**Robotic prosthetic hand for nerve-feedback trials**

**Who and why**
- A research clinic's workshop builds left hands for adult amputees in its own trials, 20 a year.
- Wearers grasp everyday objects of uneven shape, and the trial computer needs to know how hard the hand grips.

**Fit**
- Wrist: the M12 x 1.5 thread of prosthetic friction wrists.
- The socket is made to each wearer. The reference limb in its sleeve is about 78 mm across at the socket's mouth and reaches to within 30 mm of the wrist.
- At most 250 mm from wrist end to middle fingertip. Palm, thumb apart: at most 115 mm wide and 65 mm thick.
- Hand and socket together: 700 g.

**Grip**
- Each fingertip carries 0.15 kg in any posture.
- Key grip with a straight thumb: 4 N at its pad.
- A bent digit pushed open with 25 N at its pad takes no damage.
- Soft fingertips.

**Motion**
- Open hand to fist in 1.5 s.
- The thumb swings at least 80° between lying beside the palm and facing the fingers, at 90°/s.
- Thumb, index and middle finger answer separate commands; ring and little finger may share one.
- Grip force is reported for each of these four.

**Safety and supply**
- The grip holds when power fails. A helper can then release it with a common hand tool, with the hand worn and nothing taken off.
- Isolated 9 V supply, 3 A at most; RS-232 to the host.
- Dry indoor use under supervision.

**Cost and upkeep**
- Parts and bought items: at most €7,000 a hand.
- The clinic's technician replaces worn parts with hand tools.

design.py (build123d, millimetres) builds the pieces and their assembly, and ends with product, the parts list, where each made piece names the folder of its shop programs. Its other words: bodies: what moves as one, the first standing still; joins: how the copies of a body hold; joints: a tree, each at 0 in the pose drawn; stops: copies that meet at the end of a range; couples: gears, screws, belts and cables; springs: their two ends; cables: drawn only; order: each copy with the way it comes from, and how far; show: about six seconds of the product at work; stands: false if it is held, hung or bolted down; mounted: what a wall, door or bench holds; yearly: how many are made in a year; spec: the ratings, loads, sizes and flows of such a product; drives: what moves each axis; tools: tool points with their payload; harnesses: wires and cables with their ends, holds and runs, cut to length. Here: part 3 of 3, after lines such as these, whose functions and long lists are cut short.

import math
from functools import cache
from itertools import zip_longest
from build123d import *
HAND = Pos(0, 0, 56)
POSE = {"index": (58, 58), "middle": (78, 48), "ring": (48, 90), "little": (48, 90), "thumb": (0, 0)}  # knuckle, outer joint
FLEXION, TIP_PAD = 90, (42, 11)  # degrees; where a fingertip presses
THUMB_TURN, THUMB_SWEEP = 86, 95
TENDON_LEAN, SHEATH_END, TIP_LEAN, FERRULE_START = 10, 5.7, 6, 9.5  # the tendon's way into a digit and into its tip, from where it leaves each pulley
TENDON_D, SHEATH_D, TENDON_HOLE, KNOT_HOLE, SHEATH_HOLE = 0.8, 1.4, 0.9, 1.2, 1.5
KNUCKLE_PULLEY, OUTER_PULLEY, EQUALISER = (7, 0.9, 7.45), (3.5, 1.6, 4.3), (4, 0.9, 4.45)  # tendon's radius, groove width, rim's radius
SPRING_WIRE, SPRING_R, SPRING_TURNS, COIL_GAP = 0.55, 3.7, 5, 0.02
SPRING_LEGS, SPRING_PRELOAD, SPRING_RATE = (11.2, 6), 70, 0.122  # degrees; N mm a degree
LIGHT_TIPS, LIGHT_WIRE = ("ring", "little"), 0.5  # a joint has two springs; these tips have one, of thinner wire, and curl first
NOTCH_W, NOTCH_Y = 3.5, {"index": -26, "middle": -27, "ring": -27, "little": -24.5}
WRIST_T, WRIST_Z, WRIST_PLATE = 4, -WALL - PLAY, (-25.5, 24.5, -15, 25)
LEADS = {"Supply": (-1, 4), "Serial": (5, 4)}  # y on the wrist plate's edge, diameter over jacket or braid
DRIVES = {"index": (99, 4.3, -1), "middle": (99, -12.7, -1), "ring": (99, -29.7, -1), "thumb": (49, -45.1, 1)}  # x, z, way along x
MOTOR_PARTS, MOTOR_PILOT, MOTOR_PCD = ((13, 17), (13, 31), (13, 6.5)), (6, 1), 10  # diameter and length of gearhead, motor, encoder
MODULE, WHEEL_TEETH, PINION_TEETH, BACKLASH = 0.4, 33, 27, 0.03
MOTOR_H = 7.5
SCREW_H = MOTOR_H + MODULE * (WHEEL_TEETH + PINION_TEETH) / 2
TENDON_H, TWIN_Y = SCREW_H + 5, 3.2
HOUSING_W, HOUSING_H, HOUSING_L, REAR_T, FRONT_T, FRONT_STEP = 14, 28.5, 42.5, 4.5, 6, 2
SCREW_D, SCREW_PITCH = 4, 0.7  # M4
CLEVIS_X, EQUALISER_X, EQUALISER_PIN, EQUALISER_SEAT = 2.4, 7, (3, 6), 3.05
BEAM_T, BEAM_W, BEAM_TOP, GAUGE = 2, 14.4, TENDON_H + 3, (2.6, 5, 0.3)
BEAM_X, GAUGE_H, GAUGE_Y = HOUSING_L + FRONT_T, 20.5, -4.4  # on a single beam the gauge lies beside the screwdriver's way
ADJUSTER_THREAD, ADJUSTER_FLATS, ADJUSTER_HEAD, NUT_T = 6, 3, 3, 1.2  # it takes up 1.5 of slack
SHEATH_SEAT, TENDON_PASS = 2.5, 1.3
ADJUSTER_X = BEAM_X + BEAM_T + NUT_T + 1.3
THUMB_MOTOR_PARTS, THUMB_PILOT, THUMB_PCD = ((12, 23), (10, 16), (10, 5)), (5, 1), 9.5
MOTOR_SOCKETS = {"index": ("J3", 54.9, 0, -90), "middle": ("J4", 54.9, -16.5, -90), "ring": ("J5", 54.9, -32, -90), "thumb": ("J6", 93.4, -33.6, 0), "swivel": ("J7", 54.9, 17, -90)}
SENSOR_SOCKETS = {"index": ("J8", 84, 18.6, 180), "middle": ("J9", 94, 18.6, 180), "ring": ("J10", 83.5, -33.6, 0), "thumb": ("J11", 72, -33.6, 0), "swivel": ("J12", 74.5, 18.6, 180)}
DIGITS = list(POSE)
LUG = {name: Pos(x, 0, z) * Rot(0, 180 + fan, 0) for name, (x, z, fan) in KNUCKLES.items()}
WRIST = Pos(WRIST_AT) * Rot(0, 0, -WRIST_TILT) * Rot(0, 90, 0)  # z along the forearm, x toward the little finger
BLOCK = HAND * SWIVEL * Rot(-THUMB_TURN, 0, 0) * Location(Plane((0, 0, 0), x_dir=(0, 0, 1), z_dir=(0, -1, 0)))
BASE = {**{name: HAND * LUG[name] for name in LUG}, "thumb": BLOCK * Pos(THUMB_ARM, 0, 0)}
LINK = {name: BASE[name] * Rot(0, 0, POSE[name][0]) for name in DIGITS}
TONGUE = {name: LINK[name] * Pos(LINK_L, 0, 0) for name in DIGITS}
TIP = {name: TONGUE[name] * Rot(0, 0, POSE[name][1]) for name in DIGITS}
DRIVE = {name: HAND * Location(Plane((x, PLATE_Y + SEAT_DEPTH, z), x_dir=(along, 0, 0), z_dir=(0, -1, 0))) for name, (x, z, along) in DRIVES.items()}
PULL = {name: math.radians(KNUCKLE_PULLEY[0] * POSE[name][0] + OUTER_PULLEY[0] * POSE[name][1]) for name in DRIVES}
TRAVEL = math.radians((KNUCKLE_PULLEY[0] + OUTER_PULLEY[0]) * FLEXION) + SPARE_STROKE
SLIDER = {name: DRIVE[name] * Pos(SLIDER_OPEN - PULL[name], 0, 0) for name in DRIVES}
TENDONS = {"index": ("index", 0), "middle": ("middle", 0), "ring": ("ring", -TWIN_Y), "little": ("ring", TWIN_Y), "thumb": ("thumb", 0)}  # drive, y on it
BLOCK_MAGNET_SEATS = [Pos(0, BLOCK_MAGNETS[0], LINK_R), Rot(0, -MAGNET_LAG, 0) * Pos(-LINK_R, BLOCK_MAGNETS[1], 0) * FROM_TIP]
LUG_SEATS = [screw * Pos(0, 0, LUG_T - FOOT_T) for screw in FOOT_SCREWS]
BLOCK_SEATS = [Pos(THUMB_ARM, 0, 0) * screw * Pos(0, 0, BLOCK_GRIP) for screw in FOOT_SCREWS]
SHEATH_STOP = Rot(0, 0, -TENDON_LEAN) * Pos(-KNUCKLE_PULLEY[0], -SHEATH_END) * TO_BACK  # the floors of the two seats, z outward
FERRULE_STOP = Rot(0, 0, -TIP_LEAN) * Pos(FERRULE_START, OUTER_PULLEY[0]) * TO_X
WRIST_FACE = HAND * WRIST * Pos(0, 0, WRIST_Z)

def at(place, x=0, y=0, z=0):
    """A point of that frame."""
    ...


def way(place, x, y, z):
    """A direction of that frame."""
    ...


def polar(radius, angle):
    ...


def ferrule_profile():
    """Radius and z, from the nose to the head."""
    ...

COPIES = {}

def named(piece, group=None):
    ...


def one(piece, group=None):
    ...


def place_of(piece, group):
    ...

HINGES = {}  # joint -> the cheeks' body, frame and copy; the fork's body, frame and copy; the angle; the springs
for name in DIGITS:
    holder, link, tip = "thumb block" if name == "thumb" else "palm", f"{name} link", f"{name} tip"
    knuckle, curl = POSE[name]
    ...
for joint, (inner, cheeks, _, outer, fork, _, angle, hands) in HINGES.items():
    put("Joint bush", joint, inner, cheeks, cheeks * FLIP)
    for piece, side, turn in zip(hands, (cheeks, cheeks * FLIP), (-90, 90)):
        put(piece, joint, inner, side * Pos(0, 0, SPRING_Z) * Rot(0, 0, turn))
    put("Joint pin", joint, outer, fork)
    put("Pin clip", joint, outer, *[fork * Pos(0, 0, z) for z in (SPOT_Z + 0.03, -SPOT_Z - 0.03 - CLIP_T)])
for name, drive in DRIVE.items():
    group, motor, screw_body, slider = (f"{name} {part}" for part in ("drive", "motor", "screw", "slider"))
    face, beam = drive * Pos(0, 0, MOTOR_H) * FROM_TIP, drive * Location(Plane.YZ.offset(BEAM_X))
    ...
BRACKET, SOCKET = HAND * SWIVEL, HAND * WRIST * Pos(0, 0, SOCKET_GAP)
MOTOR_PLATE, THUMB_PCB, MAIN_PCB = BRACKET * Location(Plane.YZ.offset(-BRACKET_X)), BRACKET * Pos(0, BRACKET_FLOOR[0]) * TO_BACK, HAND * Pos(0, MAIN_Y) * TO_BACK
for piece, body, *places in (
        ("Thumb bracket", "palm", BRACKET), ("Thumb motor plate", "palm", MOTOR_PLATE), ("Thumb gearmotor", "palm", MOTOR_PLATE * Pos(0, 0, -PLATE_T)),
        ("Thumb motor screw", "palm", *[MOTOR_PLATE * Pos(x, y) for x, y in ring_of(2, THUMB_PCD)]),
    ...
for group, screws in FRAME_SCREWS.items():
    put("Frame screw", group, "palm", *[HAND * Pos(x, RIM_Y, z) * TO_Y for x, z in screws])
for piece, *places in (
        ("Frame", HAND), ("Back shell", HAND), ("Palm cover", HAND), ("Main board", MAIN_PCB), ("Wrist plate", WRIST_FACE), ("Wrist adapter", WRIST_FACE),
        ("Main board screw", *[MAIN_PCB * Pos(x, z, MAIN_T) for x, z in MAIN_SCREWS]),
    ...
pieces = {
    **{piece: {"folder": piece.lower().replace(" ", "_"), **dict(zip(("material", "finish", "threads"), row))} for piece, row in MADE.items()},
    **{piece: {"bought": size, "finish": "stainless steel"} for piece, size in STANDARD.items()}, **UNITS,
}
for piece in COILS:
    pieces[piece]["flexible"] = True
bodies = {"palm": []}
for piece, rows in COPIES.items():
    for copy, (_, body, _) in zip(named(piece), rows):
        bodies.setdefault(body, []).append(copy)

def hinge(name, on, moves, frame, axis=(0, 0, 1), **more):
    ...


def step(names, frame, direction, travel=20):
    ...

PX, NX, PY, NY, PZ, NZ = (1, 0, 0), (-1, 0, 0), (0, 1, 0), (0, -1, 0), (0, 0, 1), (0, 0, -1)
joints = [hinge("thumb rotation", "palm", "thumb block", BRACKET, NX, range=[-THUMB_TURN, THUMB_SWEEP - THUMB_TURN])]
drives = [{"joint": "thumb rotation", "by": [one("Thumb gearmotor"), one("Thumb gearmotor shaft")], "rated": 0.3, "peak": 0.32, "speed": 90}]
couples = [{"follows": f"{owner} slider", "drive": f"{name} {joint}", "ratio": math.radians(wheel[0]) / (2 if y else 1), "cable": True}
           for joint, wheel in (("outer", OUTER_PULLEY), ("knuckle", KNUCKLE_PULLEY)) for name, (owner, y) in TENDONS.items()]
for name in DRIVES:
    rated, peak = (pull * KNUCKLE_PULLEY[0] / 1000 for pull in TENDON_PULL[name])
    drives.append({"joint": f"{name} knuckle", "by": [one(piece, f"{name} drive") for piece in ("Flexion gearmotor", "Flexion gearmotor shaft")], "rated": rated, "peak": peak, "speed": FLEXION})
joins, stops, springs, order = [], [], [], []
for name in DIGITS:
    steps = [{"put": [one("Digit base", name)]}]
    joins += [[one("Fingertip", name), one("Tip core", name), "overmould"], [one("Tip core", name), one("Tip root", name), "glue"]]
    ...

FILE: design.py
for name, drive in DRIVE.items():
    group, motor, screw_body, slider = (f"{name} {part}" for part in ("drive", "motor", "screw", "slider"))
    twin = bool(named("Twin slider", group))
    nut, beam, housing = one("Twin slider" if twin else "Slider", group), one("Twin sensor beam" if twin else "Sensor beam", group), one("Drive housing", group)
    joints += [{"name": slider, "type": "slide", "on": "palm", "moves": slider, "at": at(SLIDER[name], 0, 0, SCREW_H), "axis": way(drive, *NX), "range": [-PULL[name], TRAVEL - PULL[name]]},
               hinge(screw_body, "palm", screw_body, drive * Pos(0, 0, SCREW_H), NX), hinge(motor, "palm", motor, drive * Pos(0, 0, MOTOR_H), NX)]
    couples += [{"follows": screw_body, "drive": slider, "ratio": -360 / SCREW_PITCH, "between": [one("Lead screw", group), nut]},
                {"follows": motor, "drive": screw_body, "ratio": -PINION_TEETH / WHEEL_TEETH, "between": [one("Motor gear", group), one("Screw pinion", group)]}]
    joins += [[one(piece, group), housing, "glue"] for piece in ("Screw bearing outer ring", "Front bearing outer ring", "Thrust bearing housing washer", "Guide rod")]
    joins.append([one("Thrust collar", group), one("Lead screw", group), "glue"])
    joins += [[one("Magnet", group), nut, "glue"], [one("Strain gauge", group), beam, "glue"], *[[pin, nut, "glue"] for pin in named("Equaliser pin", group)]]
    front, rear = ([one(f"{bearing} bearing {ring} ring", group) for ring in ("inner", "outer")] for bearing in ("Front", "Screw"))
    thrust = [one(f"Thrust bearing {side} washer", group) for side in ("shaft", "housing")]
    wheel_screw, pinion_screw = ((copy, place) for copy, (owner, _, place) in zip(named("Gear set screw"), COPIES["Gear set screw"]) if owner == group)
    anchor = (("Equaliser pulley", PX), ("Equaliser pin", PZ)) if twin else ()
    order.append({"group": slider, "steps": [{"put": [nut]}, *[step(one(piece, group), drive, side) for piece, side in (("Magnet", PZ), *anchor)]]})
    order.append({"group": group, "steps": [
        {"put": [housing]}, step(front, drive, NX, 55), step(thrust, drive, PZ), step(one("Thrust collar", group), drive, PZ),
        step(f"@{slider}", drive, PZ), step(one("Lead screw", group), drive, NX, 55), step(rear, drive, NX),
        step(one("Guide rod", group), drive, NX, 55), step([one("Flexion gearmotor", group), one("Flexion gearmotor shaft", group)], drive, PX, 65),
        step(named("Motor screw", group), drive, NX), step(one("Motor gear", group), drive, NX), step(*wheel_screw, PZ), step(one("Screw pinion", group), drive, NX), step(*pinion_screw, PZ),
        *[step(parts, drive, PX) for parts in (beam, named("Beam screw", group), named("Strain gauge", group), named("Adjuster nut", group), named("Sheath adjuster", group))],
        step(one("Drive board", group), drive, PZ), step(named("Standoff", group) + named("Board screw", group), drive, PZ)]})

(front, rear), magnets = named("Thumb bush"), named("Thumb magnet")
joins += [[bush, one("Thumb bracket"), "press"] for bush in (front, rear)] + [[magnet, one("Thumb block"), "glue"] for magnet in magnets]
joins += [[one(piece), one(other), kind] for piece, other, kind in (
    ("Tolerance ring", "Thumb block", "press"), ("Thumb shaft", "Tolerance ring", "press"), ("Thumb gearmotor shaft", "Thumb shaft", "glue"),
    ("Palm pad", "Palm cover", "glue"), ("Wrist unit", "Forearm socket", "glue"), ("Socket valve", "Forearm socket", "glue"))]
order += [
    {"group": "thumb on block", "steps": [{"put": named("Thumb block")}, *[step(magnet, BLOCK * seat, PZ) for magnet, seat in zip(magnets, BLOCK_MAGNET_SEATS)],
                                         step(one("Tolerance ring"), BLOCK, PY), step("@thumb", BLOCK, PX), step(named("Thumb base screw"), BLOCK * BLOCK_SEATS[0], PZ, 30)]},
    {"group": "thumb gearmotor", "steps": [{"put": named("Thumb motor plate")}, step([one("Thumb gearmotor"), one("Thumb gearmotor shaft")], BRACKET, NX), step(named("Thumb motor screw"), BRACKET, PX)]},
    {"group": "swivel", "steps": [  # the shaft enters from the motor's side, and so pushes the tolerance ring onto the floor of its seat
        {"put": named("Thumb bracket")}, *[{"put": [bush], "path": [[6 * v for v in way(BRACKET, *inward)], [20 * v for v in way(BRACKET, *PZ)]]} for bush, inward in ((front, PX), (rear, NX))],
        step("@thumb on block", BLOCK, PX, 30), step(one("Thumb shaft"), BRACKET, NX, 30), step("@thumb gearmotor", BRACKET, NX), step(named("Plate screw"), BRACKET, NX),
        step(one("Thumb board"), THUMB_PCB, PZ), step(named("Board screw", "swivel"), THUMB_PCB, PZ)]},
    {"group": "socket", "steps": [{"put": named("Forearm socket")}, step(one("Wrist unit"), WRIST, NZ), step(one("Socket valve"), WRIST, NZ)]},
    {"put": named("Frame")},
    *[s for name in LUG for s in (step(f"@{name}", BASE[name], PX), step(named("Finger screw", name), BASE[name] * LUG_SEATS[0], PZ, 10))],
    step("@swivel", BRACKET, PX, 100), step(named("Frame screw", "bracket"), HAND, PY),
    *[s for name in DRIVES for s in (step(f"@{name} drive", HAND, NY, 45), step(named("Frame screw", name), HAND, PY, 10))],
    *[s for name in DIGITS for s in (*[step(one(piece, name), TIP[name] * FERRULE_STOP, PZ, 10) for piece in ("Slack spring", "Tendon ferrule")],
                                     step(f"@{name} fingertip", TIP[name], PX, 13))],  # once sheaths and tendons are threaded
    step(named("Shell pillar"), HAND, NY, 35), step(named("Frame screw", "pillars"), HAND, PY, 10),
    step(one("Wrist plate"), WRIST, PZ), step(named("Wrist screw"), WRIST, PZ),
    step(one("Main board"), HAND, NY), step(named("Main board screw"), HAND, NY),
    step(one("Cable clamp"), WRIST, PX), step(named("Clamp screw"), WRIST, PX),
    step(one("Back shell"), HAND, NY, 55), step(named("Shell screw"), HAND, NY), step(named("Rear shell screw"), WRIST, PZ),
    {"put": named("Palm cover"), "path": [[0, 3, 0], [0, 0, -110]]}, step(named("Cover screw"), HAND, PY, 8), {"put": named("Palm pad"), "path": [[0, 2, 0], [0, 0, -110]]},
    step(one("Wrist adapter"), WRIST, PZ), step(named("Adapter screw"), WRIST, PZ, 25), step(one("Friction washer"), WRIST, PZ), step("@socket", WRIST, PZ),
]


# Wiring

def motor_nets(axis):
    return [f"{axis.upper()}_{net}" if net[0] in "MAB" else net for net in ("M1", "M2", "GND", "+3V3", "B", "A")]


def sensor_nets(axis):
    return ["+3V3", "GND", *[f"{axis.upper()}_{net}" for net in ("OPEN", "SHUT", "FORCE")[:2 + (axis in DRIVES)]]]


def loom(name, after, start, end, way_points, wires, cover):
    """A harness of one run between two ends."""
    return {"name": name, "after": after, "ends": {"a": start, "b": end}, "runs": [{"via": ["a", LOOM_LENGTHS[name], *way_points, "b"], "cover": cover}],
            "wires": [[net, f"a.{pin}", f"b.{pin}", wire, amps] for pin, (net, wire, amps) in enumerate(wires, 1)]}


def socket(reference):
    return {"board": one("Main board"), "ref": reference, "keyed": "a sleeve on each lead carries its socket's number"}


# Rails: 9 V, 2.6 A (2.9 A with all motors at their limits) from an isolated medical supply outside, whose switch cuts the drives, by the supply lead, J1 and a 3 A fuse;
#        3.3 V, 0.2 A from the main board's step-down converter, for processors, encoders, Hall switches and gauges.
# Motors: one DRV8231A bridge each, by the motor's own six leads on J3 to J7, which also carry its encoder. The bridges limit index and middle to 0.56 A (63 N at the slider),
#         thumb and ring with little to 0.77 A (88 N), and the thumb's rotation to 0.13 A (0.32 N m).
# End switches (two an axis) and tendon forces: from the drive boards and the thumb board by the sensor leads on J8 to J12. Host: RS-232 on J2, its screen earthed at the host.
# The lead screws lock themselves, and the thumb's motor holds its rotation. There are no brakes. No wire crosses a joint.
MOTOR_AMPS = {"index": 0.5, "middle": 0.5, "ring": 0.7, "thumb": 0.7, "swivel": 0.12}  # at the rated pull or torque
MOTOR_WAYS = {"index": [(39.5, -6, 3), (39, -18, 0), (42, -28.5, 0)], "middle": [(39.5, -6, -14), (39, -18, -17), (42, -28.5, -16.5)], "ring": [(39.5, -6, -29.7), (39, -18, -30), (42, -28.5, -31.5)],
              "thumb": [(107.5, -6, -46), (107, -15, -48.5), (102, -25, -49), (95, -29.5, -45)], "swivel": [(19.5, -6, 2.5), (24, -12, 4), (34, -19, 7), (42, -28, 15.5)]}
SENSOR_WAYS = {"index": [(84, -26.5, 9), (84, -26, 22), (84, -28, 27)], "middle": [(85, -26.7, -8), (93, -26.8, 10), (94, -26, 22), (94, -28, 27)], "ring": [(84, -26.5, -34), (83.5, -28, -42)],
               "thumb": [(64, -28, -45.5), (69, -30.5, -44)], "swivel": [(75, -22, 27), (74.5, -28, 27.5)]}
LOOM_LENGTHS = {"index motor": 42, "middle motor": 42, "ring motor": 42, "thumb motor": 46, "swivel motor": 57, **{f"{name} gauge": 27 for name in DRIVES},
                "index sensors": 33, "middle sensors": 51, "ring sensors": 22, "thumb sensors": 17, "swivel sensors": 20}
LEAD_WAYS = {"Supply": [(109.5, -18, -37.5), (107, -25, -37), (105, -31, -29)], "Serial": [(113, -10.5, -30), (114, -18, -22), (109, -27, -16), (104, -31, -12)]}
LEAD_CORES = {"Supply": ("J1", {"amps": 3, "mm2": 0.35}, "2x0.34 cable", "AWG22", [("VIN", "red", 2.6), ("GND", "black", 2.6)]),  # socket, its contacts' rating, cable, cores
              "Serial": ("J2", {}, "3x0.08 screened cable", "AWG28", [("TXD", "white", 0.01), ("RXD", "green", 0.01), ("GND", "brown", 0.01)])}
LEAD_TAILS, LEAD_STRIP = {"Supply": [(139, -35, -44), (160, -54, -52), (220, -93, -53)], "Serial": [(141, -28, -43), (160, -47, -51), (226, -85, -53)]}, 4
LEAD_LENGTHS, BRAID = {"Supply": (36, 131), "Serial": (45, 133)}, 0.6

harnesses, boarded = [], named("Main board screw")[-1]
for name, (reference, *_) in MOTOR_SOCKETS.items():
    group, flexes = f"{name} drive" if name in DRIVES else name, name in DRIVES
    motor, pcb = ("Flexion gearmotor", "Drive board") if flexes else ("Thumb gearmotor", "Thumb board")
    tail = place_of(motor, group) * Pos(0, 0, -sum(length for _, length in (MOTOR_PARTS if flexes else THUMB_MOTOR_PARTS)))
    colours = ("red", "black", "white", "brown", "green", "yellow")
    harnesses.append(loom(f"{name} motor", boarded, {"on": one(motor, group), "by": "lead", "at": at(tail), "out": way(tail, *NZ), "row": way(tail, *PY)}, socket(reference),
                          [at(HAND, *p) for p in MOTOR_WAYS[name]], [(net, f"AWG30 PTFE {colour}", MOTOR_AMPS[name] if "_M" in net else 0.01) for net, colour in zip(motor_nets(name), colours)], "twisted"))
    nets = [f"{net.split('_')[1]}>{net}" if "_" in net else net for net in sensor_nets(name)]
    harnesses.append(loom(f"{name} sensors", boarded, {"board": one(pcb, group), "ref": "J1", "out": way(HAND, *NY), "after": one(pcb, group)}, socket(SENSOR_SOCKETS[name][0]),
                          [at(HAND, *p) for p in SENSOR_WAYS[name]], [(net, f"AWG32 PTFE {colour}", 0.02) for net, colour in zip(nets, colours)], "twisted"))
    if flexes:
        gauge = place_of("Strain gauge", group)  # its leads pass between two sheaths, or beside one
        harnesses.append(loom(f"{name} gauge", one(pcb, group), {"on": one("Strain gauge", group), "by": "lead", "at": at(gauge, 0, 0, GAUGE[2]), "out": way(gauge, *PZ), "row": way(gauge, *PX)},
                              {"board": one(pcb, group), "ref": "J2", "out": way(HAND, *NY)}, [at(gauge, 0, 3, 4), at(gauge, 0, 9, 3), at(DRIVE[name], BEAM_X - 2, 0, HOUSING_H + 3.3)],
                              [(net, f"AWG36 PTFE {colour}", 0.002) for net, colour in zip(("+3V3", "GND", "GAUGE"), colours)], "twisted"))
for name, (y, d) in LEADS.items():
    reference, rating, kind, size, cores = LEAD_CORES[name]
    grip, (*bends, far), (inside, outside) = WRIST_FACE * Pos(WRIST_PLATE[1], y, -WRIST_T / 2), LEAD_TAILS[name], LEAD_LENGTHS[name]
    harnesses.append({"name": f"{name} lead", "after": boarded,
                      "ends": {"plug": {**socket(reference), **rating}, "strip": {"by": "strip", "at": at(grip, 0, 0, -LEAD_STRIP), "along": way(grip, *PZ)},
                               "host": {"by": "open", "at": at(HAND, *far), "out": way(grip, *NZ)}},
                      "holds": {"clamp": {"by": one("Cable clamp"), "at": at(grip), "along": way(grip, *PZ), "after": one("Cable clamp")}},
                      "runs": [["strip", inside, *[at(HAND, *p) for p in LEAD_WAYS[name]], "plug"], ["strip", LEAD_STRIP - 0.7, "clamp"],
                               {"via": ["clamp", outside, *[at(HAND, *p) for p in bends], "host"], **({"cover": "braid"} if name == "Serial" else {})}],
                      "wires": [[net, f"strip.{pin}", f"plug.{pin}", f"{size} {colour}", amps] for pin, (net, colour, amps) in enumerate(cores, 1)],
                      "cables": [{"kind": kind, "d": d - BRAID * (name == "Serial"), "from": "strip", "to": "host", "cores": [[net, str(pin), str(pin), colour, amps] for pin, (net, colour, amps) in enumerate(cores, 1)]}]})


# Tendons and their sheaths

def point(body, frame, place, direction):
    return [body, at(frame, *place), way(frame, *direction)]


def on_pulley(body, frame, radius, angle, z=0):
    return point(body, frame, (*polar(radius, angle), z), (*polar(1, angle - 90), 0))


SHEATH_WAYS = {  # between the adjuster and the digit: frame, place, direction
    **{name: [(BASE[name], (-19.5, NOTCH_Y[name] + 2, side), (1, 0, -side / 3)), (BASE[name], (-10.2, -15, 0), (0.3, 1, 0))]
       for name, side in zip(LUG, (0.7, 0, 0, -0.7))},  # the outer two swing inside the shell's screw bosses
    "thumb": [(HAND, (111, -21.5, -37), (0, -0.1, 1)), (HAND, (110, -21.5, 12), (-0.05, 0.2, 1)), (HAND, (107.3, -10, 34.5), (-0.15, 0.75, 0.65)),
              (HAND, (97, 14, 43.5), (-0.7, 0.7, -0.1))],  # the loop's crown is free and swings with the thumb
}
cables = []
for name, (owner, y) in TENDONS.items():
    drive, holder, stop = DRIVE[owner], HINGES[f"{name} knuckle"][0], BASE[name] * SHEATH_STOP
    sheath = [point("palm", drive, (ADJUSTER_X + ADJUSTER_HEAD - SHEATH_SEAT, y, TENDON_H), PX), point("palm", drive, (ADJUSTER_X + ADJUSTER_HEAD, y, TENDON_H), PX),
              *[point("palm", *row) for row in SHEATH_WAYS[name]], point(holder, stop, (0, 0, 3), NZ), point(holder, stop, (0, 0, 0), NZ)]
    link, tip, small = f"{name} link", f"{name} tip", OUTER_PULLEY[0]
    slider, hub = f"{owner} slider", SLIDER[owner] * Pos(EQUALISER_X, 0, TENDON_H) * Rot(180 * (y < 0), 0, 0)
    anchor = [on_pulley(slider, hub, EQUALISER[0], angle) for angle in (180, 88)] if y else [point(slider, SLIDER[owner], (2, 0, TENDON_H), PX)]
    tendon = [*anchor, *sheath, on_pulley(holder, BASE[name], KNUCKLE_PULLEY[0], 180 - TENDON_LEAN), on_pulley(link, LINK[name], KNUCKLE_PULLEY[0], 80),
              *[on_pulley(link, TONGUE[name], small, 85 - 90 * k, TENDON_D * (2 - k) / 4) for k in range(4)],
              on_pulley(tip, TIP[name], small, 90 - TIP_LEAN, -TENDON_D / 2), *[point(tip, TIP[name] * FERRULE_STOP, (0, 0, z), PZ) for z in (0, ferrule_profile()[-1][1])]]
    cables += [{"d": TENDON_D, "finish": "grey cord", "through": tendon}, {"d": SHEATH_D, "finish": "stainless steel", "through": sheath}]


def curled(name, pull):
    """The angles of a free digit's two joints, at which their springs balance this pull on the tendon."""
    arms = (KNUCKLE_PULLEY[0] / 2, OUTER_PULLEY[0] / ((LIGHT_WIRE / SPRING_WIRE) ** 4 if name in LIGHT_TIPS else 2))
    return [min(FLEXION, max(0, round(pull * arm / SPRING_RATE - SPRING_PRELOAD, 1))) for arm in arms]


def posture(rotation=THUMB_TURN, **pulls):
    move = {"thumb rotation": rotation - THUMB_TURN}
    for name, (owner, _) in TENDONS.items():
        angles = curled(name, pulls[owner]) if owner in pulls else POSE[name]
        move.update({f"{name} {joint}": angle - start for joint, angle, start in zip(("knuckle", "outer"), angles, POSE[name])})
    return move


OPEN, SHUT = 0, 12
product = {
    "name": "Five-finger tendon-driven prosthetic hand",
    "yearly": 20,
    "pieces": pieces, "bodies": bodies, "joins": joins, "joints": joints, "stops": stops, "couples": couples, "springs": springs, "drives": drives,
    "tools": [{"on": one("Fingertip", name), "at": at(TIP[name], *TIP_PAD), "payload_kg": 0.15} for name in DIGITS],
    "cables": cables, "harnesses": harnesses,
    "order": order,
    "show": [{"move": posture(0, **{name: OPEN for name in DRIVES}), "seconds": 1.2},
             {"move": posture(79, index=5.3, thumb=3.6, middle=OPEN, ring=OPEN), "seconds": 1},
             {"move": posture(20, index=OPEN, middle=SHUT, ring=SHUT), "seconds": 1.5},
             {"move": posture(25, index=SHUT, middle=SHUT, ring=SHUT, thumb=5.1), "seconds": 1.5},
             {"move": posture(), "seconds": 1}],
    "stands": False, "mounted": named("Forearm socket"),
    "spec": {"grams": 700, "volts": 9, "mates": [[one("Wrist adapter"), "M12x1.5"]]},
}
